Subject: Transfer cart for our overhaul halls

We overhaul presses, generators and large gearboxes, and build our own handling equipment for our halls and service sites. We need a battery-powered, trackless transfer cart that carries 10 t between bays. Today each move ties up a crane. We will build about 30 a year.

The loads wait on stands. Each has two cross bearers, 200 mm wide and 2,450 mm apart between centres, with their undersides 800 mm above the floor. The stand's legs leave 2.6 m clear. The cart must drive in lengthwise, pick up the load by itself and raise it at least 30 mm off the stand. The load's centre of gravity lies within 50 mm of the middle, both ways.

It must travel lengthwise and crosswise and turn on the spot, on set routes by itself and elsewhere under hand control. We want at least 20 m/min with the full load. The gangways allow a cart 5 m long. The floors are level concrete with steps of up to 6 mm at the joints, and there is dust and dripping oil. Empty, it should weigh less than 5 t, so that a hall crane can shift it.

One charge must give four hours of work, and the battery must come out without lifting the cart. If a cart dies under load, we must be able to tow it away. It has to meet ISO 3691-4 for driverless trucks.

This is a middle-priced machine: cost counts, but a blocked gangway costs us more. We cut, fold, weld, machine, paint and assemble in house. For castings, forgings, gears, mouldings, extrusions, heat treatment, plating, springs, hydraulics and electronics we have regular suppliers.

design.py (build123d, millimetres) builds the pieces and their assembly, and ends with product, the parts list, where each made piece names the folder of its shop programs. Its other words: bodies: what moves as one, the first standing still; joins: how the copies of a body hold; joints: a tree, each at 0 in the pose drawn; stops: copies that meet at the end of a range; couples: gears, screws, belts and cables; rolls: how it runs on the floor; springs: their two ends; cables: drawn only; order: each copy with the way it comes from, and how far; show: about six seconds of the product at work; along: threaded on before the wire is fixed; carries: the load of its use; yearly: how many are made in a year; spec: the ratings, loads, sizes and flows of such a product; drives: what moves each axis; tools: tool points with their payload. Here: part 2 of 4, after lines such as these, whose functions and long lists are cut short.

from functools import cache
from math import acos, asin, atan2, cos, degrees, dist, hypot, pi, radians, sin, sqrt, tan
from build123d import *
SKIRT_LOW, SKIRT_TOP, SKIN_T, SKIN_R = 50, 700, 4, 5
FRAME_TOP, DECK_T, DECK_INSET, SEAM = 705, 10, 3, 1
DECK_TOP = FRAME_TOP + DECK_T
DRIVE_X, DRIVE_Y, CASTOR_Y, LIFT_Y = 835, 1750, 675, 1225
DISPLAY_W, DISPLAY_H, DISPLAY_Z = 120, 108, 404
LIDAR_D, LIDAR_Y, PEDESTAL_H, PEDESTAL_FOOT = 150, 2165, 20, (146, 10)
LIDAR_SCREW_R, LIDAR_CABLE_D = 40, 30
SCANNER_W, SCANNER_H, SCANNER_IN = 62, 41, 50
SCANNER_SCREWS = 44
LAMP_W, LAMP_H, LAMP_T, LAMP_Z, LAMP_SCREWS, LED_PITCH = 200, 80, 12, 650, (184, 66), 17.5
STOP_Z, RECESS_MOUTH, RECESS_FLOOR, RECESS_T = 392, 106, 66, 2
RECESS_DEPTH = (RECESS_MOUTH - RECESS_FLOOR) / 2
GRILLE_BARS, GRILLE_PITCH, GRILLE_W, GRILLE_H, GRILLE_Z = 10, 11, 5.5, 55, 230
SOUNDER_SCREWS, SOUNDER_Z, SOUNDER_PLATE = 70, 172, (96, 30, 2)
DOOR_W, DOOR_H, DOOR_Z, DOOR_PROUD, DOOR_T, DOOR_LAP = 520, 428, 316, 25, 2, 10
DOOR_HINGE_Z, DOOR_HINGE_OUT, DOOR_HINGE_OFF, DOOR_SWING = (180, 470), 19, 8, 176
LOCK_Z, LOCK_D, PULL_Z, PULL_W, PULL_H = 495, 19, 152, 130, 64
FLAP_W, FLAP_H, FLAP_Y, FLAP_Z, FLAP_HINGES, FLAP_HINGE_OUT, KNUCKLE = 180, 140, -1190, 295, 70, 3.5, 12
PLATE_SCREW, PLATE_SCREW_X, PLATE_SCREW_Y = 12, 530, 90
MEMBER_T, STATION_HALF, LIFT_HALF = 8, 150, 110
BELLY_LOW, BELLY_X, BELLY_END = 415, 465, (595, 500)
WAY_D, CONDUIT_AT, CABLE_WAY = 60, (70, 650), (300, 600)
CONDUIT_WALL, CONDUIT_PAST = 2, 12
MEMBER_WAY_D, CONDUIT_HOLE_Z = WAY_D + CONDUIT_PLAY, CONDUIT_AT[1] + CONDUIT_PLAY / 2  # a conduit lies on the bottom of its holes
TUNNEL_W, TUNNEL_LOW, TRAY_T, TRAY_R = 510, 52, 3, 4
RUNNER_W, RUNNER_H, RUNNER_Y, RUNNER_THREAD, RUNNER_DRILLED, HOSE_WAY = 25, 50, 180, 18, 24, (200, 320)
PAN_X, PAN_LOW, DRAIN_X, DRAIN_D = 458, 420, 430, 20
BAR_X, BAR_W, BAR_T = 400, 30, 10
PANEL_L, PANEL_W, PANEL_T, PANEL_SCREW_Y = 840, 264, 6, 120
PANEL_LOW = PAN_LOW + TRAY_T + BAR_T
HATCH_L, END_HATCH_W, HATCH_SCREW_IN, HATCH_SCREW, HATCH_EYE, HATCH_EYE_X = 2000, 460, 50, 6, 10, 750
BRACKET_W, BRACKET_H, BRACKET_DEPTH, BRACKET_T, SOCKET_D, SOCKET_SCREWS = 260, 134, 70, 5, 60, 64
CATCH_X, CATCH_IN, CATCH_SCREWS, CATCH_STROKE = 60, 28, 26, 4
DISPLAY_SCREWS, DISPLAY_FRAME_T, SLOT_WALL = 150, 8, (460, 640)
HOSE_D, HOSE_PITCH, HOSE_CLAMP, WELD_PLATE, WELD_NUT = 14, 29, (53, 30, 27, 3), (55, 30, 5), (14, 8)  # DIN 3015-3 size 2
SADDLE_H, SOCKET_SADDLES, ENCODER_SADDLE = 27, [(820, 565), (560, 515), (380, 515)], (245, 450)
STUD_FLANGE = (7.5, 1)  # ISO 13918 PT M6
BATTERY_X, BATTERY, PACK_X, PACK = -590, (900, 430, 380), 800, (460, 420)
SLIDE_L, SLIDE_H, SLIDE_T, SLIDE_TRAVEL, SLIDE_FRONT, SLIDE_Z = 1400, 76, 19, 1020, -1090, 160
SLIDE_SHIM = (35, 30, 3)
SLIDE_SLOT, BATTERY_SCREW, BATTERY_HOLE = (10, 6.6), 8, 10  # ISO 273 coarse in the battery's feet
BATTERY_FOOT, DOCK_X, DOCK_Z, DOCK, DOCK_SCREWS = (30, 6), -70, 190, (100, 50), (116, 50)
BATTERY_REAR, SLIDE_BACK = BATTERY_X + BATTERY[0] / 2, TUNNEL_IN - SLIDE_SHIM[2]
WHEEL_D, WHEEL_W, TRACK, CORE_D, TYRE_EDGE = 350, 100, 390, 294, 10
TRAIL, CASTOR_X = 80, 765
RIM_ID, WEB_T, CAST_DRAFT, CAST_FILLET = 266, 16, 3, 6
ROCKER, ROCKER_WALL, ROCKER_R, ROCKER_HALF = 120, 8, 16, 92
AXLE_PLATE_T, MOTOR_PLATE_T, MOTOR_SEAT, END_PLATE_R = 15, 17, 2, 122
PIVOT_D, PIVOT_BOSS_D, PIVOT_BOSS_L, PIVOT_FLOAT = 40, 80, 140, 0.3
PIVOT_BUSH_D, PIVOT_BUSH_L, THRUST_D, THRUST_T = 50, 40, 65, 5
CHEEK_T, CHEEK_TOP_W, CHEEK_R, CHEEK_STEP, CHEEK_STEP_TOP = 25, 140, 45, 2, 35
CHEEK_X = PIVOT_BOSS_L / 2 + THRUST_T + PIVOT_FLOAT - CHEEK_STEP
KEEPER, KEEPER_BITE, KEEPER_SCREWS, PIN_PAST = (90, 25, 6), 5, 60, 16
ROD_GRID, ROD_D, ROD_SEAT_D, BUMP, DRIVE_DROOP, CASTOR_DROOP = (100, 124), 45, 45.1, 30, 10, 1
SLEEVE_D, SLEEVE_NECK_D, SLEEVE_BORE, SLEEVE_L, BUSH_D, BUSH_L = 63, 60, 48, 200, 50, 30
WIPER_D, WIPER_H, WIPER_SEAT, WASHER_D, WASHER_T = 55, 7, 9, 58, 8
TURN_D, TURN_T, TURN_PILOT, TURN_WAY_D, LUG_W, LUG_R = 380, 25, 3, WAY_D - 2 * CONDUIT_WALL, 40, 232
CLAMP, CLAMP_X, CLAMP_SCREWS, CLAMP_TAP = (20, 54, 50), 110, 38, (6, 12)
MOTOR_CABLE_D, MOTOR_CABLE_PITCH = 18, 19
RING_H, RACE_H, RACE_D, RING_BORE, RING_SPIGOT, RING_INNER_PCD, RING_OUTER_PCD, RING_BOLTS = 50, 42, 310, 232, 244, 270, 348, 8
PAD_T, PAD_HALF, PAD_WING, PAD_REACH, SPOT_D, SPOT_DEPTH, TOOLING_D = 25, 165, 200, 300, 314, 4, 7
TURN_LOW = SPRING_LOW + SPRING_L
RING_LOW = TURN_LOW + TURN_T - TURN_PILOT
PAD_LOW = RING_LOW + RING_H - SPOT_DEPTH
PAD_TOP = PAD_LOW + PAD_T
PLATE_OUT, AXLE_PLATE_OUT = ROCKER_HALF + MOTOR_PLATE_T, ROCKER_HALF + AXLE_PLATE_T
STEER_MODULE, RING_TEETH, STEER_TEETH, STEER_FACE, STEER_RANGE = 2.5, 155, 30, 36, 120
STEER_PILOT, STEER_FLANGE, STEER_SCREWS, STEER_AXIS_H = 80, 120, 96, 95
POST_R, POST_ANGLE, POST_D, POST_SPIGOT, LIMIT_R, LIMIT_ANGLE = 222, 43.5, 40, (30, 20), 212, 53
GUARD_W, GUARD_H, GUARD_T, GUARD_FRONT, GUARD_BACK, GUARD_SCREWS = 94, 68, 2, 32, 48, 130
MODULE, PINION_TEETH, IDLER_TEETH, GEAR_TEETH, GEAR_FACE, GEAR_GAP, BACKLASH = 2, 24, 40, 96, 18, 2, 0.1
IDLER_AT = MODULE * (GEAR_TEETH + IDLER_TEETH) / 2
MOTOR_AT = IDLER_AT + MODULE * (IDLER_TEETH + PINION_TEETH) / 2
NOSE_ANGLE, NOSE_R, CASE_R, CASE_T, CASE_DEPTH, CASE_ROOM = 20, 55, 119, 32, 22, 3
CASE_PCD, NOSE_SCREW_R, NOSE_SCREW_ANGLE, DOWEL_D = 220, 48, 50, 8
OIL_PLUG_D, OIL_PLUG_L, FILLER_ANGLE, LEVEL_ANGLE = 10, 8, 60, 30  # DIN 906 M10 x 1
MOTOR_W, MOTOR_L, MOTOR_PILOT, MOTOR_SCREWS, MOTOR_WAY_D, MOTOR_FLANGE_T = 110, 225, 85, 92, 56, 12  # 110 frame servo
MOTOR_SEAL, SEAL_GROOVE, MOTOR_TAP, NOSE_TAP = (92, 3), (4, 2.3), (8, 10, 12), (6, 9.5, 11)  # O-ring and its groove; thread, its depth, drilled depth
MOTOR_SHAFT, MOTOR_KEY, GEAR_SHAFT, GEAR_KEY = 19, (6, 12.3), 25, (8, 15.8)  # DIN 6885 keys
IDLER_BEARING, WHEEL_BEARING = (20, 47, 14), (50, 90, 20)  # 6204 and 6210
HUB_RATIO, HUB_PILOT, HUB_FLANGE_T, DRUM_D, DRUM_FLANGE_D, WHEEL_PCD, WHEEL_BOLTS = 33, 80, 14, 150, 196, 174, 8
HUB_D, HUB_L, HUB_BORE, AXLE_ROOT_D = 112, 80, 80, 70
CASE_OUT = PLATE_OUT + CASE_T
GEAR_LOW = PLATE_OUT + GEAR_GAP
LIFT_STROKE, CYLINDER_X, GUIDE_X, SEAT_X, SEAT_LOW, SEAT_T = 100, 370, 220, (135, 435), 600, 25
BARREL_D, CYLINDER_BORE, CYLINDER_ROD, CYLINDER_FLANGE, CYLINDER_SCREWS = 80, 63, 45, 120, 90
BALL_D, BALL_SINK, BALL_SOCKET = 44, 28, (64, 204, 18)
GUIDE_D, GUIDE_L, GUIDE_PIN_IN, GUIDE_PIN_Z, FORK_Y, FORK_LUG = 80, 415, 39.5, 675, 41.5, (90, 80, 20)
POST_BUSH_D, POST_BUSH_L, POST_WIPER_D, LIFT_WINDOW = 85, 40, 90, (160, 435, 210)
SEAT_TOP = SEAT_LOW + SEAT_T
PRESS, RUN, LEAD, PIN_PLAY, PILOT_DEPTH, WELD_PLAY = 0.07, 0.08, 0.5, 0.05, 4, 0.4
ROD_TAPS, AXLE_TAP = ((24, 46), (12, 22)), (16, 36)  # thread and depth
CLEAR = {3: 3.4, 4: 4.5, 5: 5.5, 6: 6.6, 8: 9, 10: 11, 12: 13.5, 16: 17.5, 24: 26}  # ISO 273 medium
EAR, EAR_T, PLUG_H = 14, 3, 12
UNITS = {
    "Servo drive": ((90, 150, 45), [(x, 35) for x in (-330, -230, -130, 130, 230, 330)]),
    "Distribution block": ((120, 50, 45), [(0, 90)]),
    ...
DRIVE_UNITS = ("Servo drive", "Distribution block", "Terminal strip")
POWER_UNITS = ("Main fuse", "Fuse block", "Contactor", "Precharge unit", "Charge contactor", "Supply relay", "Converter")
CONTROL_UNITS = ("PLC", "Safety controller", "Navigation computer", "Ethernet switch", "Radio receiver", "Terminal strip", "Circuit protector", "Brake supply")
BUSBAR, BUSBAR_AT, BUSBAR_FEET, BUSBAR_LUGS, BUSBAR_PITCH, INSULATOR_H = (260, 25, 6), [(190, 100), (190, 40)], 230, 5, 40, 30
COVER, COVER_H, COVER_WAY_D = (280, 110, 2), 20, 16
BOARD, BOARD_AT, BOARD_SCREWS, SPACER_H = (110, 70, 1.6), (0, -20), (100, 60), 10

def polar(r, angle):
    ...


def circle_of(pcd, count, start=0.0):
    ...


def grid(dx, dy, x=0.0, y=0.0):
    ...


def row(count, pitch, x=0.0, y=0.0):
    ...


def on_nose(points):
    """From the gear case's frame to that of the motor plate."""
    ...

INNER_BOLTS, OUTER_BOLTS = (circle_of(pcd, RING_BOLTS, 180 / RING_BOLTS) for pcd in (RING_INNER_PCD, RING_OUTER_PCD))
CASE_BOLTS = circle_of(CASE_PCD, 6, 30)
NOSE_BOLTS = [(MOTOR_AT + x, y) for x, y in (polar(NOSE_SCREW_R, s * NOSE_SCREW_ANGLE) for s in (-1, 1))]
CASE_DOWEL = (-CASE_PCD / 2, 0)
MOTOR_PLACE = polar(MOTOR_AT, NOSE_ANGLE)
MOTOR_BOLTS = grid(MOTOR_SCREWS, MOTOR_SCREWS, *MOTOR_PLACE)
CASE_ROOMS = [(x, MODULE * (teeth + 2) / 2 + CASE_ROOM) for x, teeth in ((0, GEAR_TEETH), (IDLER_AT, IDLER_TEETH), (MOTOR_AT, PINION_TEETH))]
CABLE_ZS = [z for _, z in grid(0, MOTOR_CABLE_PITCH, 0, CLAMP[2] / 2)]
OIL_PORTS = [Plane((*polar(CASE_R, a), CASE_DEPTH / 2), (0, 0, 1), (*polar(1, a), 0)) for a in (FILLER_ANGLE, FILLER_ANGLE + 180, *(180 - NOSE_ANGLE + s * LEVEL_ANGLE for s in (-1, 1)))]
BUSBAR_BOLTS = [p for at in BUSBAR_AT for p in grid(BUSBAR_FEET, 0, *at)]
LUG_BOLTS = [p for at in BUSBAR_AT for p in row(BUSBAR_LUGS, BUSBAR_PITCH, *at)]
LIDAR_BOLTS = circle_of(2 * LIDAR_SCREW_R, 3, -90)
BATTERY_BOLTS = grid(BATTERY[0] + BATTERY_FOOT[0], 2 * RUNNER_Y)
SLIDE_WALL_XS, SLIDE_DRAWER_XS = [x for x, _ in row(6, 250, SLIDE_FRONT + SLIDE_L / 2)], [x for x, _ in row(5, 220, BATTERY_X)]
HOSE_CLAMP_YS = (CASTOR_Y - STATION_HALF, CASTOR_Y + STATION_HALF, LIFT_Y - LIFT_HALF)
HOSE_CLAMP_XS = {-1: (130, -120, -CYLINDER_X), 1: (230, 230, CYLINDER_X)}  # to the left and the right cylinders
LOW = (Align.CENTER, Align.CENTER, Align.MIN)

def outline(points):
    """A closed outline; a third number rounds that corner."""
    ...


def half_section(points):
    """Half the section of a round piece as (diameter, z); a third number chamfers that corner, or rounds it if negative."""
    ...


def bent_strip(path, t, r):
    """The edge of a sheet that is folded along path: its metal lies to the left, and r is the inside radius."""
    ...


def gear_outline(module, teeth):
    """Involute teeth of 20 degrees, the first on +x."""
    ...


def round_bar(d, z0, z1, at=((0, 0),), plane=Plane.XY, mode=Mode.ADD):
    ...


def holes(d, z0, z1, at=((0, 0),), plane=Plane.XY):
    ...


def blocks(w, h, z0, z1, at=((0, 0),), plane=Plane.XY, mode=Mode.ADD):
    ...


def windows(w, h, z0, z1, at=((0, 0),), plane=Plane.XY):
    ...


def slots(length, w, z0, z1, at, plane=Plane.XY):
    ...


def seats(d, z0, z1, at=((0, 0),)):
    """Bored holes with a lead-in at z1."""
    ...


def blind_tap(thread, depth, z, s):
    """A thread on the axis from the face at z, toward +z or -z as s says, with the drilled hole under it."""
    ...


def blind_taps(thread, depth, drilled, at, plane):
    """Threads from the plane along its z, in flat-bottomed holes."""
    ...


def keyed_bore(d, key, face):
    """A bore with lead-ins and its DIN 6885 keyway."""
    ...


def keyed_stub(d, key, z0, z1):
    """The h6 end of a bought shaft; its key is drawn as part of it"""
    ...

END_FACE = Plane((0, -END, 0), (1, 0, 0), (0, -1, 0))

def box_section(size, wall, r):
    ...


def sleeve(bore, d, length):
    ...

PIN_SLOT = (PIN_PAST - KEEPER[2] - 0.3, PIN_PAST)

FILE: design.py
def keeper_pin(half):
    """For a fork whose outer faces stand at half."""
    length = 2 * half + PIN_PAST
    with BuildPart() as part:
        revolve(half_section([(0, 0), (PIVOT_D - PIN_PLAY, 0, 1), (PIVOT_D - PIN_PLAY, length, 2), (0, length)]), Axis.Z)
        windows(PIVOT_D, 2 * KEEPER_BITE, *PIN_SLOT, [(0, PIVOT_D / 2)])
    return part.part


def make_pivot_pin():
    return keeper_pin(CHEEK_X + CHEEK_T)


def make_keeper():
    with BuildPart() as part:
        with BuildSketch():
            RectangleRounded(*KEEPER[:2], 3)
        extrude(amount=KEEPER[2])
        holes(CLEAR[8], 0, KEEPER[2], grid(KEEPER_SCREWS, 0))
    return part.part


def make_rocker_beam():
    with BuildPart() as part:
        extrude(Plane.XZ * box_section(ROCKER, ROCKER_WALL, ROCKER_R), ROCKER_HALF, both=True)
        holes(PIVOT_BOSS_D + 0.3, -ROCKER, ROCKER, plane=Plane.YZ)
    return part.part


def make_rocker_boss():
    return sleeve(PIVOT_BUSH_D, PIVOT_BOSS_D, PIVOT_BOSS_L)


def make_stop_post():
    """The tray's lug meets it 6 degrees past the steering range, after it has passed the limit switch."""
    (d, length), shoulder = POST_SPIGOT, PAD_LOW - TURN_LOW
    with BuildPart() as part:
        revolve(half_section([(0, 0), (POST_D, 0, 1), (POST_D, shoulder), (d, shoulder), (d, shoulder + length, 1), (0, shoulder + length)]), Axis.Z)
    return part.part


def make_pinion_guard():
    """Keeps fingers from the steering mesh; the ring gear passes its open side, at +y."""
    half, ear, t = GUARD_W / 2, GUARD_SCREWS / 2 + 14, GUARD_T
    relief = 2 * t + SEAM
    with BuildPart() as part:
        hat = bent_strip([(-ear, GUARD_H - t), (-half, GUARD_H - t), (-half, 0), (half, 0), (half, GUARD_H - t), (ear, GUARD_H - t)], t, t)
        extrude(Plane.XZ.offset(-GUARD_FRONT) * hat, GUARD_FRONT + GUARD_BACK - relief)
        extrude(Plane.YZ * bent_strip([(-GUARD_BACK, GUARD_H - relief), (-GUARD_BACK, 0), (0, 0)], t, t), half - relief, both=True)
        holes(CLEAR[8], GUARD_H - t, GUARD_H, grid(GUARD_SCREWS, 0))
    return part.part


def make_steering_pinion():
    with BuildPart() as part:
        extrude(gear_outline(STEER_MODULE, STEER_TEETH), STEER_FACE, dir=(0, 0, 1))
        keyed_bore(GEAR_SHAFT, GEAR_KEY, STEER_FACE)
    return part.part


# Traction


def inside_corners(sketch, near, r):
    """Rounds the corners of a sketch that lie at the given places."""
    fillet([sketch.vertices().sort_by_distance((x, y, 0))[0] for x, y in near], r)


def case_outline(r):
    with BuildSketch() as plan:
        Circle(r)
        SlotCenterPoint((MOTOR_AT / 2, 0), (MOTOR_AT, 0), 2 * NOSE_R)
        inside_corners(plan, grid(0, 2 * NOSE_R, sqrt(r**2 - NOSE_R**2)), 12)
    return plan.sketch


def case_room():
    with BuildSketch() as plan:
        for x, r in CASE_ROOMS:
            with Locations((x, 0)):
                Circle(r)
    return plan.sketch


MOTOR_STEP_X = round(MOTOR_PLACE[0] - MOTOR_W / 2 - 2)


def make_motor_plate():
    """The rocker's end plate, which is also the lid of the gear case; its top is the rocking stop. The threads beside the oil are blind."""
    corner, t = END_PLATE_R / cos(radians(30)), MOTOR_PLATE_T
    with BuildPart() as part:
        extrude(Rot(Z=NOSE_ANGLE) * case_outline(END_PLATE_R), t)
        extrude(outline([(0, END_PLATE_R), (*polar(corner, 120), 10), (-corner, 0, 10), (*polar(corner, 240), 10), (0, -END_PLATE_R)]), t)
        with BuildSketch():
            with Locations(MOTOR_PLACE):
                RectangleRounded(MOTOR_W, MOTOR_W, 8)
        extrude(amount=t)
        windows(2 * MOTOR_W, 3 * MOTOR_W, 0, MOTOR_SEAT, [(MOTOR_STEP_X + MOTOR_W, 0)])
        holes(MOTOR_WAY_D, 0, t, [MOTOR_PLACE])
        holes(MOTOR_PILOT, 0, MOTOR_SEAT + PILOT_DEPTH, [MOTOR_PLACE])
        with BuildSketch(Plane.XY.offset(MOTOR_SEAT)):  # the O-ring's groove: squeezed 23%, filled 77%
            with Locations(MOTOR_PLACE):
                Circle(MOTOR_SEAL[0] / 2 + SEAL_GROOVE[0])
                Circle(MOTOR_SEAL[0] / 2, mode=Mode.SUBTRACT)
        extrude(amount=SEAL_GROOVE[1], mode=Mode.SUBTRACT)
        blind_taps(*MOTOR_TAP, MOTOR_BOLTS, Plane.XY.offset(MOTOR_SEAT))
        holes(10, 0, t, on_nose(CASE_BOLTS))
        blind_taps(*NOSE_TAP, [(x, -y) for x, y in on_nose(NOSE_BOLTS)], Plane((0, 0, t), (1, 0, 0), (0, 0, -1)))
        holes(IDLER_BEARING[0], 0, t, on_nose([(IDLER_AT, 0)]))
        holes(DOWEL_D, 0, t, on_nose([CASE_DOWEL]))
    return part.part


def make_gear_case():
    """Its two faces and the idler pin take flange sealant. It goes on either way up: the top port vents it, the bottom one drains it, and oil is poured in at the
    upper back port until it runs from the lower, 55 under the axle. That is 0.1 litre with the motor low and 0.04 with it high, in a room of 0.28."""
    with BuildPart() as part:
        extrude(case_outline(CASE_R), CASE_T)
        extrude(case_room(), CASE_DEPTH, mode=Mode.SUBTRACT)
        holes(HUB_PILOT, 0, CASE_T)
        holes(IDLER_BEARING[0], 0, CASE_T, [(IDLER_AT, 0)])
        holes(DOWEL_D, 0, CASE_T, [CASE_DOWEL])
        holes(CLEAR[10], 0, CASE_T, CASE_BOLTS)
        holes(CLEAR[6], 0, CASE_T, NOSE_BOLTS)
        for port in OIL_PORTS:
            holes(OIL_PLUG_D, CASE_ROOMS[0][1] - CASE_R - 1, 0, plane=port)
    return part.part


def make_motor_pinion():
    with BuildPart() as part:
        extrude(gear_outline(MODULE, PINION_TEETH), GEAR_FACE, dir=(0, 0, 1))
        keyed_bore(MOTOR_SHAFT, MOTOR_KEY, GEAR_FACE)
    return part.part


IDLER_LIP, IDLER_SEAT = GEAR_FACE - IDLER_BEARING[2], IDLER_BEARING[1] - 0.02


def make_idler():
    with BuildPart() as part:
        extrude(gear_outline(MODULE, IDLER_TEETH), GEAR_FACE, dir=(0, 0, 1))
        holes(IDLER_BEARING[1] - 6, 0, GEAR_FACE)
        seats(IDLER_SEAT, IDLER_LIP, GEAR_FACE)
    return part.part


def make_wheel_gear():
    with BuildPart() as part:
        extrude(gear_outline(MODULE, GEAR_TEETH), GEAR_FACE, dir=(0, 0, 1))
        keyed_bore(GEAR_SHAFT, GEAR_KEY, GEAR_FACE)
    return part.part


def make_idler_pin():
    """Carries the idler, and is one of the two dowels of the gear case."""
    d, collar, foot = IDLER_BEARING[0] - 0.02, GEAR_GAP + IDLER_LIP, 1 + MOTOR_SEAT - MOTOR_PLATE_T
    with BuildPart() as part:
        revolve(half_section([(0, foot), (d, foot, 1), (d, 0), (26, 0), (26, collar), (d, collar), (d, CASE_T - 1, 1), (0, CASE_T - 1)]), Axis.Z)
    return part.part


def rim_section(web_end):
    """Rim and web of a cast core, from the web's inner end round to it again."""
    root = RIM_ID - 2 * (WHEEL_W - WEB_T) / 2 * tan(radians(CAST_DRAFT))
    side = [(root, WEB_T / 2, -CAST_FILLET), (RIM_ID, WHEEL_W / 2), (CORE_D, WHEEL_W / 2)]
    return [*[(d, -z, *r) for d, z, *r in web_end + side], *(web_end + side)[::-1]]


def make_drive_core():
    with BuildPart() as part:
        revolve(half_section(rim_section([(DRUM_D, WEB_T / 2, LEAD)])), Axis.Z)
        holes(CLEAR[10], -WEB_T, WEB_T, circle_of(WHEEL_PCD, WHEEL_BOLTS))
    return part.part


def make_castor_core():
    seat, depth = WHEEL_BEARING[1] - 0.02, HUB_L / 2 - WHEEL_BEARING[2]
    root = HUB_D + (HUB_L - WEB_T) * tan(radians(CAST_DRAFT))
    with BuildPart() as part:
        revolve(half_section(rim_section([(HUB_BORE, depth), (seat, depth), (seat, HUB_L / 2, LEAD), (HUB_D, HUB_L / 2), (root, WEB_T / 2, -CAST_FILLET)])), Axis.Z)
    return part.part


def make_tyre():
    with BuildPart() as part:
        revolve(half_section([(CORE_D, -WHEEL_W / 2), (WHEEL_D, -WHEEL_W / 2, -TYRE_EDGE), (WHEEL_D, WHEEL_W / 2, -TYRE_EDGE), (CORE_D, WHEEL_W / 2)]), Axis.Z)
    return part.part


# Castor


def make_axle_plate():
    side = [(ROCKER / 2 + 15, ROCKER / 2 + 10, 10), (40, END_PLATE_R, 10), (-40, END_PLATE_R, 10), (-TRAIL - 55, 35, 10)]
    with BuildPart() as part:
        extrude(outline([*side, *[(x, -y, r) for x, y, r in side[::-1]]]), AXLE_PLATE_T)
        holes(WHEEL_BEARING[0] + WELD_PLAY, 0, AXLE_PLATE_T, [(-TRAIL, 0)])
    return part.part


AXLE_SHOULDER = TRACK / 2 - HUB_L / 2 - AXLE_PLATE_OUT
AXLE_END = AXLE_SHOULDER + HUB_L - 0.5


def make_stub_axle():
    d = WHEEL_BEARING[0]
    with BuildPart() as part:
        revolve(half_section([(0, 1 - AXLE_PLATE_T), (d, 1 - AXLE_PLATE_T, 1), (d, 0), (AXLE_ROOT_D, 0), (AXLE_ROOT_D, AXLE_SHOULDER - 8), (d + 10, AXLE_SHOULDER - 3), (d + 10, AXLE_SHOULDER),
                              (d - 0.02, AXLE_SHOULDER), (d - 0.02, AXLE_END, 1), (0, AXLE_END)]), Axis.Z)
        blind_tap(*AXLE_TAP, AXLE_END, -1)
    return part.part


def make_bearing_spacer():
    return sleeve(WHEEL_BEARING[0] + 0.3, WHEEL_BEARING[0] + 10, HUB_L - 2 * WHEEL_BEARING[2])


def make_axle_washer():
    return sleeve(CLEAR[16], WHEEL_BEARING[0] + 10, WASHER_T)


# Electrical panels


def unit_screws(name):
    """Where the two screws of a panel unit stand, about its middle."""
    w, h, _ = UNITS[name][0]
    return grid(w + EAR, 0) if w > 3 * h else grid(0, h + EAR)


def panel(units, taps=None):
    with BuildPart() as part:
        with BuildSketch():
            RectangleRounded(PANEL_L, PANEL_W, 5)
        extrude(amount=PANEL_T)
        holes(CLEAR[6], 0, PANEL_T, grid(2 * BAR_X, 2 * PANEL_SCREW_Y))
        holes(5, 0, PANEL_T, [(x + i, y + j) for name in units for x, y in UNITS[name][1] for i, j in unit_screws(name)])
        if taps:
            holes(taps[0], 0, PANEL_T, taps[1])
    return part.part


def make_drive_panel():
    return panel(DRIVE_UNITS, (3, grid(*BOARD_SCREWS, *BOARD_AT)))


def make_power_panel():
    return panel(POWER_UNITS, (6, BUSBAR_BOLTS))


def make_control_panel():
    return panel(CONTROL_UNITS)


def make_busbar():
    with BuildPart() as part:
        with BuildSketch():
            RectangleRounded(*BUSBAR[:2], 3)
        extrude(amount=BUSBAR[2])
        holes(CLEAR[6], 0, BUSBAR[2], grid(BUSBAR_FEET, 0))
        holes(6, 0, BUSBAR[2], row(BUSBAR_LUGS, BUSBAR_PITCH))
    return part.part


def make_busbar_cover():
    with BuildPart() as part:
        with BuildSketch():
            with Locations([(Vector(BUSBAR_AT[0]) + Vector(BUSBAR_AT[1])) / 2]):
                RectangleRounded(*COVER[:2], 5)
        extrude(amount=COVER[2])
        holes(CLEAR[6], 0, COVER[2], BUSBAR_BOLTS)
        holes(COVER_WAY_D, 0, COVER[2], LUG_BOLTS)
    return part.part


def make_lamp_board():
    with BuildPart() as part:
        blocks(*BOARD[:2], 0, BOARD[2])
        holes(3.2, 0, BOARD[2], grid(*BOARD_SCREWS))
    return part.part


# Standard parts

SCREWS = {  # all go in with medium thread lock; the rod screws are class 12.9, and are tightened once the tray has been run up and down
    "Ring screw": ("ISO4762", 10, 40), "Rod screw": ("ISO4762", 24, 60), "Washer screw": ("ISO4762", 12, 25), "Keeper screw": ("ISO4762", 8, 20),
    "Motor screw": ("ISO4762", 8, 20), "Case screw": ("ISO4762", 10, 60), "Nose screw": ("ISO4762", 6, 40), "Wheel screw": ("ISO4762", 10, 30),
    "Guard screw": ("ISO4762", 8, 12), "Cylinder screw": ("ISO4762", 12, 45), "Foot screw": ("ISO4762", 8, 20), "Panel screw": ("ISO4762", 6, 12),
    "Unit screw": ("ISO4762", 5, 10), "Board screw": ("ISO4762", 3, 6), "Lidar screw": ("ISO4762", 5, 35), "Axle screw": ("ISO4762", 16, 40),
    "Hatch screw": ("ISO10642", HATCH_SCREW, 16), "Lamp screw": ("ISO7380", 4, 16), "Small screw": ("ISO7380", 4, 10), "Sounder screw": ("ISO7380", 5, 16),
    "Clip screw": ("ISO7380", 6, 12), "Slide screw": ("ISO7380", 6, 12), "Clamp screw": ("ISO4762", 6, 60), "Battery screw": ("ISO4762", BATTERY_SCREW, 12),
    "Plate screw": ("ISO10642", PLATE_SCREW, 40), "Ball socket screw": ("ISO10642", PLATE_SCREW, 60), "Gearmotor screw": ("ISO4762", 8, 30), "Hose clamp screw": ("ISO4762", 8, 30),
}


def make_screw(name):
    standard, d, length = SCREWS[name]
    if standard == "ISO4762":
        top, key = d, {3: 2.5, 4: 3, 5: 4, 6: 5, 8: 6, 10: 8, 12: 10, 16: 14, 24: 19}[d]
        across = {3: 5.5, 4: 7, 5: 8.5, 6: 10, 8: 13, 10: 16, 12: 18, 16: 24, 24: 36}[d]
        head = [(d, 0), (across, 0), (across, top, d / 10)]
    elif standard == "ISO7380":
        top, key, across = 0.55 * d, {4: 2.5, 5: 3, 6: 4}[d], {4: 7.6, 5: 9.5, 6: 10.5}[d]
        head = [(d, 0), (across, 0), (across, 0.2 * top), (0.75 * across, 0.7 * top), (0.8 * d, top)]
    else:
        top, key = 0, {6: 4, 12: 8}[d]
        head = [(d, -0.62 * d), (2.24 * d, 0)]
    with BuildPart() as part:
        revolve(half_section([(0, -length), (d, -length, min(d / 10, 0.6)), *head, (0, top)]), Axis.Z)
        with BuildSketch(Plane.XY.offset(top)):
            RegularPolygon(key / 2, 6, major_radius=False)
        extrude(amount=-0.4 * d, mode=Mode.SUBTRACT)
    return part.part


def hexagon(flats, z0, z1):
    with BuildSketch(Plane.XY.offset(z0)) as sketch:
        RegularPolygon(flats / 2, 6, major_radius=False)
    return sketch.sketch, z1 - z0


def make_dowel():
    with BuildPart() as part:
        revolve(half_section([(0, 0), (DOWEL_D, 0, 0.8), (DOWEL_D, 24, 0.8), (0, 24)]), Axis.Z)
    return part.part


def ring(bore, d, width):
    with BuildPart() as part:
        round_bar(d, 0, width)
        holes(bore, 0, width)
    return part.part


def make_shim():
    return ring(IDLER_BEARING[0], 28, GEAR_GAP)


def make_motor_seal():
    bore, cord = MOTOR_SEAL
    with BuildPart() as part:
        Torus((bore + cord) / 2, cord / 2)
    return part.part


def make_slide_shim():
    """A pack of slotted leaves, made up to the gap that is measured at each screw; drawn as one"""
    w, h, t = SLIDE_SHIM
    with BuildPart() as part:
        blocks(w, h, 0, t)
        slots(w + CLEAR[6], CLEAR[6], 0, t, [(w / 2, 0)])
    return part.part


def make_idler_inner_ring():
    return ring(IDLER_BEARING[0], 28.6, IDLER_BEARING[2])


def make_idler_outer_ring():
    return ring(28.8, *IDLER_BEARING[1:])


def make_wheel_inner_ring():
    return ring(WHEEL_BEARING[0], 62, WHEEL_BEARING[2])


def make_wheel_outer_ring():
    return ring(62.2, *WHEEL_BEARING[1:])


def plain_bush(bore, d, length):
    """As it is sold; the bore closes to its size when the bush is pressed in."""
    return sleeve(bore + PRESS, d + PRESS, length)


def make_guide_bush():
    return plain_bush(ROD_D, BUSH_D, BUSH_L)


def make_post_bush():
    return plain_bush(GUIDE_D, POST_BUSH_D, POST_BUSH_L)


def make_pivot_bush():
    with BuildPart() as part:
        add(plain_bush(PIVOT_D, PIVOT_BUSH_D, PIVOT_BUSH_L))
        add(ring(PIVOT_BUSH_D - 2, THRUST_D, THRUST_T))
    return part.part


def wiper(rod, d):
    """Its lip, at z = 0, is drawn free, a little into the rod."""
    with BuildPart() as part:
        revolve(half_section([(rod - 0.6, 0), (rod + 2, 0), (rod + 5, 2), (d + PRESS, 2), (d + PRESS, WIPER_H, LEAD), (rod + 2, WIPER_H), (rod + 2, 3)]), Axis.Z)
    return part.part


def make_rod_wiper():
    return wiper(ROD_D, WIPER_D)


def make_post_wiper():
    return wiper(GUIDE_D, POST_WIPER_D)


def oil_plug(bore):
    with BuildPart() as part:
        revolve(half_section([(bore, -OIL_PLUG_L), (OIL_PLUG_D, -OIL_PLUG_L, LEAD), (OIL_PLUG_D, 0), (bore, 0)]), Axis.Z)
        extrude(*hexagon(5, -4, 0), mode=Mode.SUBTRACT)
    return part.part


def make_drain_plug():
    return oil_plug(0)


def make_level_plug():
    return oil_plug(0)


def make_breather_plug():
    return oil_plug(2)


def make_motor_cable_clamp():
    """Two halves, drawn as one"""
    with BuildPart() as part:
        blocks(*CLAMP[:2], 0, CLAMP[2])
        holes(MOTOR_CABLE_D, -CLAMP[0], CLAMP[0], [(0, z) for z in CABLE_ZS], Plane.YZ)
        holes(CLEAR[6], 0, CLAMP[2], grid(0, CLAMP_SCREWS))
    return part.part


def make_hose_clamp():
    """Two halves and their cover plate, drawn as one, simplified; z = 0 lies on the weld plate, and the hoses run along y."""
    length, w, h, cover = HOSE_CLAMP
    with BuildPart() as part:
        blocks(length, w, 0, h + cover)
        holes(HOSE_D, -w, w, grid(HOSE_PITCH, 0, 0, h / 2), Plane.XZ)
        holes(CLEAR[8], 0, h + cover)
        holes(WELD_NUT[0] + 0.2, 0, WELD_NUT[1] + 0.5)
    return part.part


def make_weld_plate():
    (length, w, t), (nut, h) = WELD_PLATE, WELD_NUT
    with BuildPart() as part:
        blocks(length, w, -t, 0)
        round_bar(nut, 0, h)
        holes(8, -t, h)
    return part.part


def make_weld_stud():
    d, h = STUD_FLANGE
    with BuildPart() as part:
        revolve(half_section([(0, 0), (d, 0), (d, h), (6, h), (6, 8, LEAD), (0, 8)]), Axis.Z)
    return part.part

def grommet(d, t):
    lip = 1.1 * d
    with BuildPart() as part:
        revolve(half_section([(0, -3), (lip, -3), (lip, 0), (d, 0), (d, t), (lip, t), (lip, t + 3), (0, t + 3)]), Axis.Z)
        holes(d - 8, -3, t + 3)
    return part.part


GLAND_LEADS = grid(0, 8, 17)


def make_pan_gland():
    """Pushed into the pan's end of a beam conduit, which squeezes it on to the cables."""
    plug = WAY_D - 2 * CONDUIT_WALL + 0.5
    with BuildPart() as part:
        revolve(half_section([(0, -20), (plug, -20, 1), (plug, 0), (WAY_D + 4, 0), (WAY_D + 4, 3), (0, 3)]), Axis.Z)
        holes(MOTOR_CABLE_D, -20, 3, grid(0, MOTOR_CABLE_PITCH))
        holes(4, -20, 3, GLAND_LEADS)
    return part.part


def make_lidar_grommet():
    return grommet(LIDAR_CABLE_D, SKIN_T)


def make_antenna_grommet():
    return grommet(DRAIN_D, TRAY_T)


def make_conduit_bush():
    """Its ribs are drawn as a plain tight sleeve"""
    bore = WAY_D - 2 * CONDUIT_WALL
    with BuildPart() as part:
        revolve(half_section([(bore - 3, -10), (bore + PRESS, -10, LEAD), (bore + PRESS, 0), (WAY_D, 0), (WAY_D, 2), (bore - 3, 2, -1)]), Axis.Z)
    return part.part


def make_web_grommet():
    return grommet(MEMBER_WAY_D, MEMBER_T)


def make_sheet_grommet():
    return grommet(WAY_D, TRAY_T)


# Bought drive units


def make_inner_race():
    low, mid = RING_H - RACE_H, RING_H / 2
    with BuildPart() as part:
        revolve(half_section([(RING_BORE, low), (RACE_D - 0.2, low), (RACE_D - 0.2, mid - 8), (RACE_D + 15.8, mid), (RACE_D - 0.2, mid + 8), (RACE_D - 0.2, RING_H),
                              (RING_SPIGOT - 0.1, RING_H), (RING_SPIGOT - 0.1, RING_H + 5, 1), (RING_BORE, RING_H + 5)]), Axis.Z)
        holes(10, RING_H - 22, RING_H, INNER_BOLTS)
    return part.part


def outer_race(plan):
    mid = RING_H / 2
    with BuildPart() as part:
        extrude(plan, RACE_H, dir=(0, 0, 1))
        revolve(half_section([(0, 0), (RACE_D, 0), (RACE_D, mid - 8), (RACE_D + 16, mid), (RACE_D, mid + 8), (RACE_D, RACE_H), (0, RACE_H)]), Axis.Z, mode=Mode.SUBTRACT)
        holes(10, 0, 24, OUTER_BOLTS)
    return part.part


def make_ring_gear():
    return outer_race(gear_outline(STEER_MODULE, RING_TEETH))


def make_plain_race():
    return outer_race(Face(Wire.make_circle(TURN_D / 2)))


STEER_PLUG = (170, 0, STEER_AXIS_H - 56)


def make_steering_motor():
    """z = 0 is the face that stands on the pad; the motor points along +x."""
    across = Plane.YZ.shift_origin((0, 0, STEER_AXIS_H))
    with BuildPart() as part:
        blocks(STEER_FLANGE, STEER_FLANGE, 0, MOTOR_FLANGE_T)
        round_bar(STEER_PILOT - 0.05, -PAD_T, 0)
        round_bar(82, 0, STEER_AXIS_H)
        blocks(82, 82, STEER_AXIS_H - 42, STEER_AXIS_H + 42)
        round_bar(72, 0, 80, plane=across)
        extrude(across.offset(75) * outline([(x, y, 12) for x, y in circle_of(80 * sqrt(2), 4, 45)]), 130)
        blocks(34, 24, STEER_PLUG[2], STEER_AXIS_H, [STEER_PLUG[:2]])
        holes(CLEAR[8], 0, MOTOR_FLANGE_T, grid(STEER_SCREWS, STEER_SCREWS))
        holes(32.2, -PAD_T, 30)
        holes(44, 0, 10.1)
    return part.part


STEER_LOW = RING_LOW + RACE_H - STEER_FACE


def make_steering_shaft():
    low = STEER_LOW - PAD_TOP
    with BuildPart() as part:
        round_bar(32, low + STEER_FACE, 29)
        round_bar(43, 0.1, 10)
        keyed_stub(GEAR_SHAFT, GEAR_KEY, low + 0.5, low + STEER_FACE)
        holes(12, low, low + 24)
    return part.part


MOTOR_PLUG, MOTOR_PLUG_D, MOTOR_PLUG_L = (MOTOR_W / 2 + 22, 0, 70 - MOTOR_L), 40, 50


def make_traction_motor():
    """z = 0 is the flange face; the body lies toward -z."""
    with BuildPart() as part:
        with BuildSketch():
            RectangleRounded(MOTOR_W, MOTOR_W, 8)
        extrude(amount=-MOTOR_FLANGE_T)
        with BuildSketch():
            Rectangle(MOTOR_W, MOTOR_W)
            with Locations(grid(MOTOR_W, MOTOR_W)):
                RectangleRounded(40, 40, 9, mode=Mode.SUBTRACT)
        extrude(amount=35 - MOTOR_L)
        round_bar(90, -MOTOR_L, 0)
        round_bar(MOTOR_PILOT - 0.05, 0, 3)
        holes(CLEAR[8], -MOTOR_FLANGE_T, 0, grid(MOTOR_SCREWS, MOTOR_SCREWS))
        holes(25.2, 40 - MOTOR_L, 3)
        holes(61, -130.1, -29.9)
    return part.part


def make_motor_plug():
    """An angled M40 plug that turns on the motor's side, at -x; its cable leaves along z."""
    with BuildPart() as part:
        round_bar(MOTOR_PLUG_D - 6, MOTOR_W / 2 - MOTOR_PLUG[0], 0, plane=Plane.YZ)
        round_bar(MOTOR_PLUG_D, -MOTOR_PLUG_D / 2, MOTOR_PLUG_L - 14)
        round_bar(MOTOR_CABLE_D + 10, 0, MOTOR_PLUG_L)
    return part.part


def make_traction_rotor():
    shoulder = MOTOR_PLATE_T - MOTOR_SEAT + GEAR_GAP
    with BuildPart() as part:
        round_bar(25, 41 - MOTOR_L, shoulder)
        round_bar(60, -130, -30)
        keyed_stub(MOTOR_SHAFT, MOTOR_KEY, shoulder, shoulder + GEAR_FACE)
    return part.part


DRUM_SEAT = TRACK / 2 - WEB_T / 2 - CASE_OUT


def make_reducer_spindle():
    """z = 0 is the face that bears on the gear case."""
    with BuildPart() as part:
        revolve(half_section([(32.2, -8), (HUB_PILOT - 0.05, -8, 1), (HUB_PILOT - 0.05, 0), (2 * CASE_R, 0), (2 * CASE_R, HUB_FLANGE_T, 1), (110, HUB_FLANGE_T),
                              (110, 44), (122, 44), (122, 64), (110, 64), (110, 74), (32.2, 74), (32.2, 20.1), (44, 20.1), (44, 9.9), (32.2, 9.9)]), Axis.Z)
        holes(CLEAR[10], 0, HUB_FLANGE_T, CASE_BOLTS)
    return part.part


def make_reducer_drum():
    with BuildPart() as part:
        revolve(half_section([(110.2, HUB_FLANGE_T + 1), (DRUM_D, HUB_FLANGE_T + 1), (DRUM_D, DRUM_SEAT - 15), (DRUM_FLANGE_D, DRUM_SEAT - 15), (DRUM_FLANGE_D, DRUM_SEAT), (DRUM_D - 0.05, DRUM_SEAT),
                              (DRUM_D - 0.05, 99, 3), (0, 99), (0, 90), (110.2, 90), (110.2, 64.1), (122.2, 64.1), (122.2, 43.9), (110.2, 43.9)]), Axis.Z)
        holes(10, DRUM_SEAT - 15, DRUM_SEAT, circle_of(WHEEL_PCD, WHEEL_BOLTS))
    return part.part


def make_reducer_input():
    low = GEAR_LOW - CASE_OUT
    with BuildPart() as part:
        round_bar(32, low + GEAR_FACE, 89)
        round_bar(43, 10, 20)
        keyed_stub(GEAR_SHAFT, GEAR_KEY, low, low + GEAR_FACE)
    return part.part


LIMIT_L, LIMIT_GAP = 90, 1.5  # the gap lies between its face and the tray's lug
LIMIT_LOW = RING_LOW + LIMIT_GAP
LIMIT_NUT = PAD_TOP - LIMIT_LOW


def make_limit_switch():
    with BuildPart() as part:
        round_bar(12, 0, LIMIT_NUT + 1)
        extrude(*hexagon(17, LIMIT_NUT, LIMIT_NUT + 4))
        round_bar(10, 0, LIMIT_L)
    return part.part


PISTON_LOW, PISTON_H, CYLINDER_NECK, VALVE_W, VALVE_LOW = -155, 40, 35, 54, -245


def make_lift_cylinder():
    """z = 0 is the underside of its flange."""
    with BuildPart() as part:
        blocks(CYLINDER_FLANGE, CYLINDER_FLANGE, 0, 25)
        round_bar(BARREL_D - 0.2, PISTON_LOW - 25, 0)
        round_bar(70, 0, CYLINDER_NECK)
        blocks(VALVE_W, VALVE_W, VALVE_LOW, PISTON_LOW)  # valve block, with both ports in one side
        holes(CYLINDER_BORE, PISTON_LOW, PISTON_LOW + PISTON_H + LIFT_STROKE)
        holes(CYLINDER_ROD + 0.1, PISTON_LOW, CYLINDER_NECK)
        holes(CLEAR[12], 0, 25, grid(CYLINDER_SCREWS, CYLINDER_SCREWS))
    return part.part


def make_lift_rod():
    """Its ball end swivels 4 degrees and floats 2 sideways in the flanged socket; the two are drawn as one"""
    top, (w, length, t) = DECK_TOP - SEAT_TOP, BALL_SOCKET
    with BuildPart() as part:
        round_bar(CYLINDER_BORE - 0.1, PISTON_LOW, PISTON_LOW + PISTON_H)
        round_bar(CYLINDER_ROD, PISTON_LOW, CYLINDER_NECK + 3)
        round_bar(BALL_D - 18, 0, top - BALL_SINK)
        with Locations((0, 0, top - BALL_SINK)):
            Sphere(BALL_D / 2)
        round_bar(w - 2, top - BALL_SINK - 12, top)
        with BuildSketch(Plane.XY.offset(top)):
            RectangleRounded(w, length, 20)
        extrude(amount=-t)
        holes(PLATE_SCREW, top - t, top, grid(0, 2 * PLATE_SCREW_Y))
    return part.part


PACK_PORT, PACK_PLUG = (-PACK[0] / 2 + 60, 110, 235), (-PACK[0] / 2 + 90, -110, 215)
PACK_RETURN = (PACK_PORT[0], 0, PACK_PORT[2])


def make_power_pack():
    w, h = PACK
    with BuildPart() as part:
        blocks(w, h, 0, 8)
        blocks(w - 160, 200, 8, 260, [(30, 60)])  # tank
        round_bar(45, 260, 285, [(120, 60)])
        blocks(70, 320, 8, PACK_PORT[2] - 50, [(PACK_PORT[0] + 15, 0)])  # pump, relief and reversing valves
        round_bar(28, 100, PACK_PORT[2], [PACK_PORT[:2], PACK_RETURN[:2]])
        round_bar(130, PACK_PORT[0], 130, [(-110, 90)], Plane.YZ)  # motor
        blocks(50, 90, 100, PACK_PLUG[2], [PACK_PLUG[:2]])  # its contactor
        holes(CLEAR[8], 0, 8, grid(w - 40, 2 * RUNNER_Y))
    return part.part


DIVIDER_H, DIVIDER_PORTS = 110, [[(x, y) for y in (-120, -60, 60, 120, 0)] for x in (-20, 20)]  # up, down
DIVIDER_VALVES, DIVIDER_PLUG = [(y, 45) for _, y in DIVIDER_PORTS[0][:4]], (70, 0, 60)


def make_flow_divider():
    with BuildPart() as part:
        blocks(80, 2 * RUNNER_Y + 30, 0, 8)
        blocks(80, 300, 8, DIVIDER_H - 20)
        round_bar(22, 8, DIVIDER_H, DIVIDER_PORTS[0] + DIVIDER_PORTS[1])
        round_bar(22, -65, 0, DIVIDER_VALVES, Plane.YZ)  # relief and rephasing valves
        round_bar(36, 0, 95, DIVIDER_VALVES, Plane.YZ)  # levelling solenoids
        blocks(70, 40, 30, DIVIDER_PLUG[2], [(DIVIDER_PLUG[0] - 20, 0)])  # their plug
        holes(CLEAR[8], 0, 8, grid(0, 2 * RUNNER_Y))
    return part.part


def make_battery():
    (length, w, h), (foot, foot_t) = BATTERY, BATTERY_FOOT
    with BuildPart() as part:
        blocks(length, w, 0, h)
        fillet(part.edges().filter_by(Axis.Z), 8)
        blocks(length + 2 * foot, w - 40, 0, foot_t)
        holes(BATTERY_HOLE, 0, foot_t, BATTERY_BOLTS)
        holes(12, h - 20, h, grid(length - 100, w - 100))  # for M12 eye bolts
        round_bar(60, -length / 2 - 25, 0, [(0, h - 90)], Plane.YZ)  # isolator knob
        round_bar(16, -length / 2 - 42, 0, grid(200, 0, 0, h / 2), Plane.YZ)  # bow handle
        round_bar(20, -112, 112, [(-length / 2 - 42, h / 2)], Plane.XZ)
    return part.part


DOCK_MOUTH, DOCK_TAIL = 45, 35


def make_battery_plug():
    """On the battery's back; its tapered nose finds the dock."""
    w, h = DOCK
    with BuildPart() as part:
        blocks(w + 20, h + 20, 0, 10)
        blocks(w - 13, h - 13, 0, DOCK_X - BATTERY_REAR - DOCK_MOUTH + 22)
        chamfer(part.edges().group_by(Axis.Z)[-1], 4)
    return part.part


def make_battery_dock():
    """z = 0 lies on the back of its bracket; its mouth is toward -z."""
    (w, h), mouth = DOCK, -BRACKET_T - DOCK_MOUTH
    with BuildPart() as part:
        blocks(DOCK_SCREWS[0] + 14, DOCK_SCREWS[1] + 14, 0, 4)
        blocks(w, h, mouth, DOCK_TAIL)
        windows(w - 12, h - 12, mouth, mouth + 25)
        holes(CLEAR[5], 0, 4, grid(*DOCK_SCREWS))
    return part.part


SLIDE_WEB, SLIDE_LUG = 10, (20, 10, 20)  # the lug: length, height, and how far above the middle


def make_slide_rail():
    """Along x from its front end, with its back on z = 0; the balls are left out"""
    middle = [(SLIDE_L / 2, 0)]
    with BuildPart() as part:
        blocks(SLIDE_L, SLIDE_H, 0, SLIDE_T - 2, middle)
        windows(SLIDE_L, SLIDE_H - 12, SLIDE_WEB, SLIDE_T - 4, middle)
        windows(SLIDE_L, SLIDE_H - 20, SLIDE_WEB, SLIDE_T, middle)
        windows(SLIDE_TRAVEL + SLIDE_LUG[0], SLIDE_LUG[1] + 2, 4, SLIDE_WEB, [(SLIDE_L - 30 - SLIDE_TRAVEL / 2, SLIDE_LUG[2])])
        holes(6, 0, SLIDE_WEB, [(x - SLIDE_FRONT, 0) for x in SLIDE_WALL_XS])
    return part.part


def make_slide_runner():
    middle = [(SLIDE_L / 2, 0)]
    with BuildPart() as part:
        blocks(SLIDE_L, SLIDE_H - 12.2, SLIDE_WEB + 0.1, SLIDE_T - 4.1, middle)
        blocks(SLIDE_L, SLIDE_H - 22, SLIDE_WEB + 0.1, SLIDE_T, middle)
        blocks(*SLIDE_LUG[:2], 5, SLIDE_T, [(SLIDE_L - 30, SLIDE_LUG[2])])
        blocks(24, 20, SLIDE_T - 6, SLIDE_T, [(-4, 0)])  # release lever
        holes(6, SLIDE_WEB, SLIDE_T, [(x - SLIDE_FRONT, 0) for x in SLIDE_DRAWER_XS])
    return part.part


# Bought sensors, lamps and fittings


def make_lidar():
    with BuildPart() as part:
        revolve(half_section([(0, 0), (LIDAR_D - 4, 0), (LIDAR_D - 4, 20, 4), (0, 20)]), Axis.Z)
        holes(5, 0, 14, LIDAR_BOLTS)
    return part.part


def make_lidar_window():
    with BuildPart() as part:
        revolve(half_section([(0, 20), (134, 20), (112, 86, -6), (0, 86)]), Axis.Z)
    return part.part


def make_scanner():
    with BuildPart() as part:
        with BuildSketch():
            RectangleRounded(SCANNER_W, SCANNER_W, 5)
        extrude(amount=SCANNER_H)
        holes(4, 0, 10, grid(SCANNER_SCREWS, 0))
    return part.part


def make_scanner_window():
    with BuildPart() as part:
        revolve(half_section([(0, SCANNER_H), (58, SCANNER_H), (58, SCANNER_H + 5), (52, SCANNER_H + 5), (40, SCANNER_H + 53, -4), (0, SCANNER_H + 53)]), Axis.Z)
    return part.part


def make_lamp():
    leds = [p for k in range(4) for p in row(9, LED_PITCH, 0, (k - 1.5) * LED_PITCH)] + [p for k in (-1, 0, 1) for p in row(2, 10 * LED_PITCH - 4, 0, k * LED_PITCH)]
    with BuildPart() as part:
        with BuildSketch():
            RectangleRounded(LAMP_W, LAMP_H, 6)
        extrude(amount=LAMP_T)
        with Locations([(x, y, LAMP_T) for x, y in leds]):
            Cone(7.5, 4, 4, align=LOW)
        holes(CLEAR[4], 0, LAMP_T, grid(*LAMP_SCREWS))
    return part.part


def make_stop_button():
    with BuildPart() as part:
        revolve(half_section([(0, -20), (22, -20), (22, 0), (30, 0), (30, 10), (22, 10), (22, 18), (46, 18), (46, 27, -5), (20, 30), (0, 30)]), Axis.Z)
    return part.part


def make_key_switch():
    with BuildPart() as part:
        revolve(half_section([(0, -20), (22, -20), (22, 0), (30, 0), (30, 12, 1), (20, 12), (20, 20, 1), (0, 20)]), Axis.Z)
        windows(2, 8, 5, 20)  # keyway
    return part.part


def make_reset_button():
    with BuildPart() as part:
        revolve(half_section([(0, -20), (22, -20), (22, 0), (30, 0), (30, 12, 1), (24, 12), (24, 11), (0, 11)]), Axis.Z)
    return part.part


def make_contact_block():
    with BuildPart() as part:
        blocks(34, 44, -50, 0)
        holes(22, -20, 0)
    return part.part


SOUNDER = (104, 104, 50)


def make_sounder():
    """z = 0 lies on the inside of the chamfer, y = 0 at its screws."""
    with BuildPart() as part:
        blocks(*SOUNDER[:2], -SOUNDER[2], 0, [(0, SOUNDER[1] / 2 - 8)])
        with Locations((0, GRILLE_Z - SOUNDER_Z, -12)):
            Cone(12, 34, 12, align=LOW, mode=Mode.SUBTRACT)
        holes(5, -14, 0, grid(SOUNDER_SCREWS, 0))
    return part.part


DISPLAY_DEPTH = 32


def make_display():
    with BuildPart() as part:
        blocks(DISPLAY_W - 1, DISPLAY_H - 1, -DISPLAY_DEPTH, DISPLAY_FRAME_T + SKIN_T - 1)
        blocks(DISPLAY_SCREWS + 20, DISPLAY_H + 12, -4, 0)
        holes(CLEAR[5], -4, 0, grid(DISPLAY_SCREWS, 0))
    return part.part


def make_socket():
    with BuildPart() as part:
        blocks(SOCKET_SCREWS + 14, SOCKET_SCREWS + 14, 0, 4)
        round_bar(SOCKET_D - 2, -40, 30)
        holes(SOCKET_D - 12, -40, -15)
        holes(CLEAR[5], 0, 4, grid(SOCKET_SCREWS, SOCKET_SCREWS))
    return part.part


def make_cable_saddle():
    """A tie mount with a tapped foot; the bundle runs along x."""
    with BuildPart() as part:
        blocks(20, 36, 0, 44)
        holes(6, 0, 10)
        holes(STUD_FLANGE[0] + 0.5, 0, STUD_FLANGE[1] + 0.2)
        holes(28, -10, 10, [(0, SADDLE_H)], Plane.YZ)
    return part.part


def make_cable_clip():
    with BuildPart() as part:
        blocks(24, 10, 0, 2, [(5, 0)])
        round_bar(10, -5, 5, [(14, 5)], Plane.XZ)
        holes(6, -5, 5, [(14, 5)], Plane.XZ)
        holes(CLEAR[4], 0, 2)
    return part.part


def make_door_hinge_pin():
    with BuildPart() as part:
        round_bar(12, -30, 0)
        round_bar(6, 0, 27)
        blocks(DOOR_HINGE_OUT, 4, -30, -1, [(DOOR_HINGE_OUT / 2, 0)])
        blocks(2, 22, -30, 30, [(DOOR_HINGE_OUT - 1, -6)])
    return part.part


def make_door_hinge_eye():
    with BuildPart() as part:
        round_bar(12, 0, 30)
        blocks(6, DOOR_HINGE_OFF, 1, 30, [(1, DOOR_HINGE_OFF / 2)])
        holes(6.1, 0, 28)
    return part.part


def make_flap_hinge_pin():
    """Along z; its leaf reaches in along +x and lies on the socket bracket."""
    with BuildPart() as part:
        round_bar(6, -KNUCKLE, 0)
        blocks(28, 3, -KNUCKLE, -1, [(14, (FLAP_H + SEAM - BRACKET_H) / 2 - 1.5)])
        round_bar(3, 0, KNUCKLE + 0.1)
        round_bar(5, KNUCKLE + 0.1, KNUCKLE + 1)
    return part.part


def make_flap_hinge_eye():
    with BuildPart() as part:
        round_bar(6, 0, KNUCKLE)
        blocks(1.5, 8, 1, KNUCKLE, [(FLAP_HINGE_OUT - 0.75, 4)])
        holes(3.1, 0, KNUCKLE)
    return part.part


def make_flap_catch():
    """It stands on the bracket's lower flange, about its screws; the magnet's face is at +y."""
    with BuildPart() as part:
        blocks(CATCH_SCREWS + 12, 36, 0, 14)
        blocks(18, CATCH_IN, 2, 12, [(0, CATCH_IN / 2)])
        holes(4, 0, 8, grid(CATCH_SCREWS, 0))
    return part.part


LOCK_REACH = DOOR_PROUD + SKIN_T + 0.8


def make_lock_body():
    """z = 0 is the door's outside. The lock is drawn open; a quarter turn takes its cam up behind the skirt."""
    with BuildPart() as part:
        round_bar(LOCK_D, 0.5 - LOCK_REACH, 4)
        round_bar(26, -DOOR_T - 3, -DOOR_T)
        holes(12.1, -LOCK_REACH, 4)
    return part.part


def make_lock_bezel():
    return ring(LOCK_D, 25, 4)


def make_lock_cam():
    with BuildPart() as part:
        round_bar(12, -LOCK_REACH, 4.1)
        round_bar(15, 4.1, 5)
        blocks(46, 18, -LOCK_REACH - 3, -LOCK_REACH, [(14, 0)])
        blocks(2, 8, 5, 14)  # key
        round_bar(18, -1, 1, [(0, 21)], Plane.YZ)
        holes(5, -1, 1, [(0, 25)], Plane.YZ)
    return part.part


def make_door_pull():
    with BuildPart() as part:
        with BuildSketch():
            RectangleRounded(PULL_W, PULL_H, 5)
        extrude(amount=2)
        blocks(PULL_W - 16.4, PULL_H - 16.4, -18, 0)
        blocks(20, PULL_H - 15, -DOOR_T - 1.6, -DOOR_T - 0.1)  # barbs
        windows(PULL_W - 20, PULL_H - 20, -16, 2)
    return part.part


# Bought control gear


def unit_plugs(name):
    in_a_row = row(max(2, int(UNITS[name][0][0] // 40)), 36)
    return {"Servo drive": [(0, y) for y in (-55, 0, 55)], "Supply relay": grid(36, 24), "Precharge unit": [*grid(36, 0, 0, 12), (0, -12)]}.get(name, in_a_row)


def make_unit(name):
    """A cased unit with two mounting ears, and its plugs on top."""
    w, h, tall = UNITS[name][0]
    with BuildPart() as part:
        blocks(w, h, 0, tall)
        blocks(EAR + 2, EAR + 2, 0, EAR_T, unit_screws(name))
        blocks(26, 18, tall, tall + PLUG_H, unit_plugs(name))
        holes(CLEAR[5], 0, EAR_T, unit_screws(name))
    return part.part


def stud_spacer(flats, d, h, thread=6):
    with BuildPart() as part:
        extrude(*hexagon(flats, 0, h))
        round_bar(d, -thread, 0)
        holes(d, h - 2 * d, h)
    return part.part


def make_insulator():
    return stud_spacer(22, 6, INSULATOR_H)


def make_cover_spacer():
    return stud_spacer(13, 6, COVER_H, 2 * BUSBAR[2])


def make_board_spacer():
    return stud_spacer(5.5, 3, SPACER_H)


def make_antenna():
    with BuildPart() as part:
        revolve(half_section([(0, 0), (70, 0), (60, 22, -6), (0, 22)]), Axis.Z)
    return part.part


# Where each copy goes, what it moves with, and in which order it is fitted

PLACES, BODIES = {}, {"frame": []}
JOINS, JOINTS, STOPS, COUPLES, SPRINGS, DRIVES, WHEELS, CABLES, ORDER = [], [], [], [], [], [], [], [], []
UP, DOWN, FLIP = (0, 0, 1), (0, 0, -1), Rot(0, 180, 0)
ENDS = {-1: Location(), 1: Rot(0, 0, 180)}
CORNERS = [(sx, sy) for sy in (-1, 1) for sx in (-1, 1)]


def spot(place, *point):
    return [round(v, 3) for v in (place * Pos(*point or (0, 0, 0))).position]


def way(place, *direction):
    return [round(v, 6) for v in (place * Pos(*direction)).position - place.position]


def fit(name, place, body="frame"):
    PLACES.setdefault(name, []).append(place)
    BODIES.setdefault(body, []).append(copy := f"{name}-{len(PLACES[name])}")
    return copy


def put(steps, copies, source=None, travel=0, **more):
    steps.append({"put": list(copies), **({"from": list(source), "travel": travel} if source else {}), **more})
    return copies


def mount(steps, name, places, source=None, travel=0, body="frame"):
    return put(steps, [fit(name, place, body) for place in places], source, travel)


def screw(steps, name, face, points=((0, 0),), body="frame", further=0, then=None):
    """Drives screws whose heads bear on the face. They come along their axis, after the move then, if there is one."""
    out, travel = way(face, *UP), SCREWS[name][2] + 2 + further
    copies = [fit(name, face * Pos(x, y), body) for x, y in points]
    return put(steps, copies, path=[[travel * v for v in out], list(then)]) if then else put(steps, copies, out, travel)


def built_aside(steps, name, own, source=None, travel=0, **more):
    steps.append({"group": name, "steps": own})
    put(steps, ["@" + name], source, travel, **more)


def join(kind, copies, *others):
    JOINS.extend([copy, other, kind] for copy in copies for other in others)


def joint(name, kind, on, at, axis, **more):
    JOINTS.append({"name": name, "type": kind, "on": on, "moves": name, "at": at, "axis": list(axis), **more})


def along_y(x, y, z):
    return Location(Plane((x, y, z), (1, 0, 0), (0, -1, 0)))


def pad_place(sx, sy, driven):
    return Pos(sx * (DRIVE_X if driven else CASTOR_X), sy * (DRIVE_Y if driven else CASTOR_Y)) * ENDS[sy]


def station_place(sx, sy, driven):
    """Drives carry their motors inboard; castors all trail to -x."""
    return Pos(pad_place(sx, sy, driven).position) * (ENDS[sx] if driven else Location())


def bay_place(y):
    return Pos(0, y, PANEL_LOW + PANEL_T) * ENDS[1 if y == DRIVE_Y else -1]


def hose_clamps(sx, sy):
    """Under the three cross members that the hoses of one cylinder pass."""
    return [Pos(x, sy * y, BELLY_LOW - WELD_PLATE[2]) * FLIP for x, y in zip(HOSE_CLAMP_XS[sx], HOSE_CLAMP_YS)]


def lead_saddles(sx, sy):
    """On the lift's inner cross member: one upright for the cylinder's encoder, and a row for the leads of the socket at that corner."""
    on_web = lambda x, z, along: Location(Plane((sx * x, sy * (LIFT_Y - LIFT_HALF - MEMBER_T / 2), z), along, (0, -sy, 0)))
    return [on_web(*ENCODER_SADDLE, UP), *[on_web(x, z, (1, 0, 0)) for x, z in SOCKET_SADDLES if sx == sy]]


def switch_floor(x):
    return ENDS[1] * Location(END_FACE) * Pos(x, STOP_Z, -SKIN_T - RECESS_DEPTH)
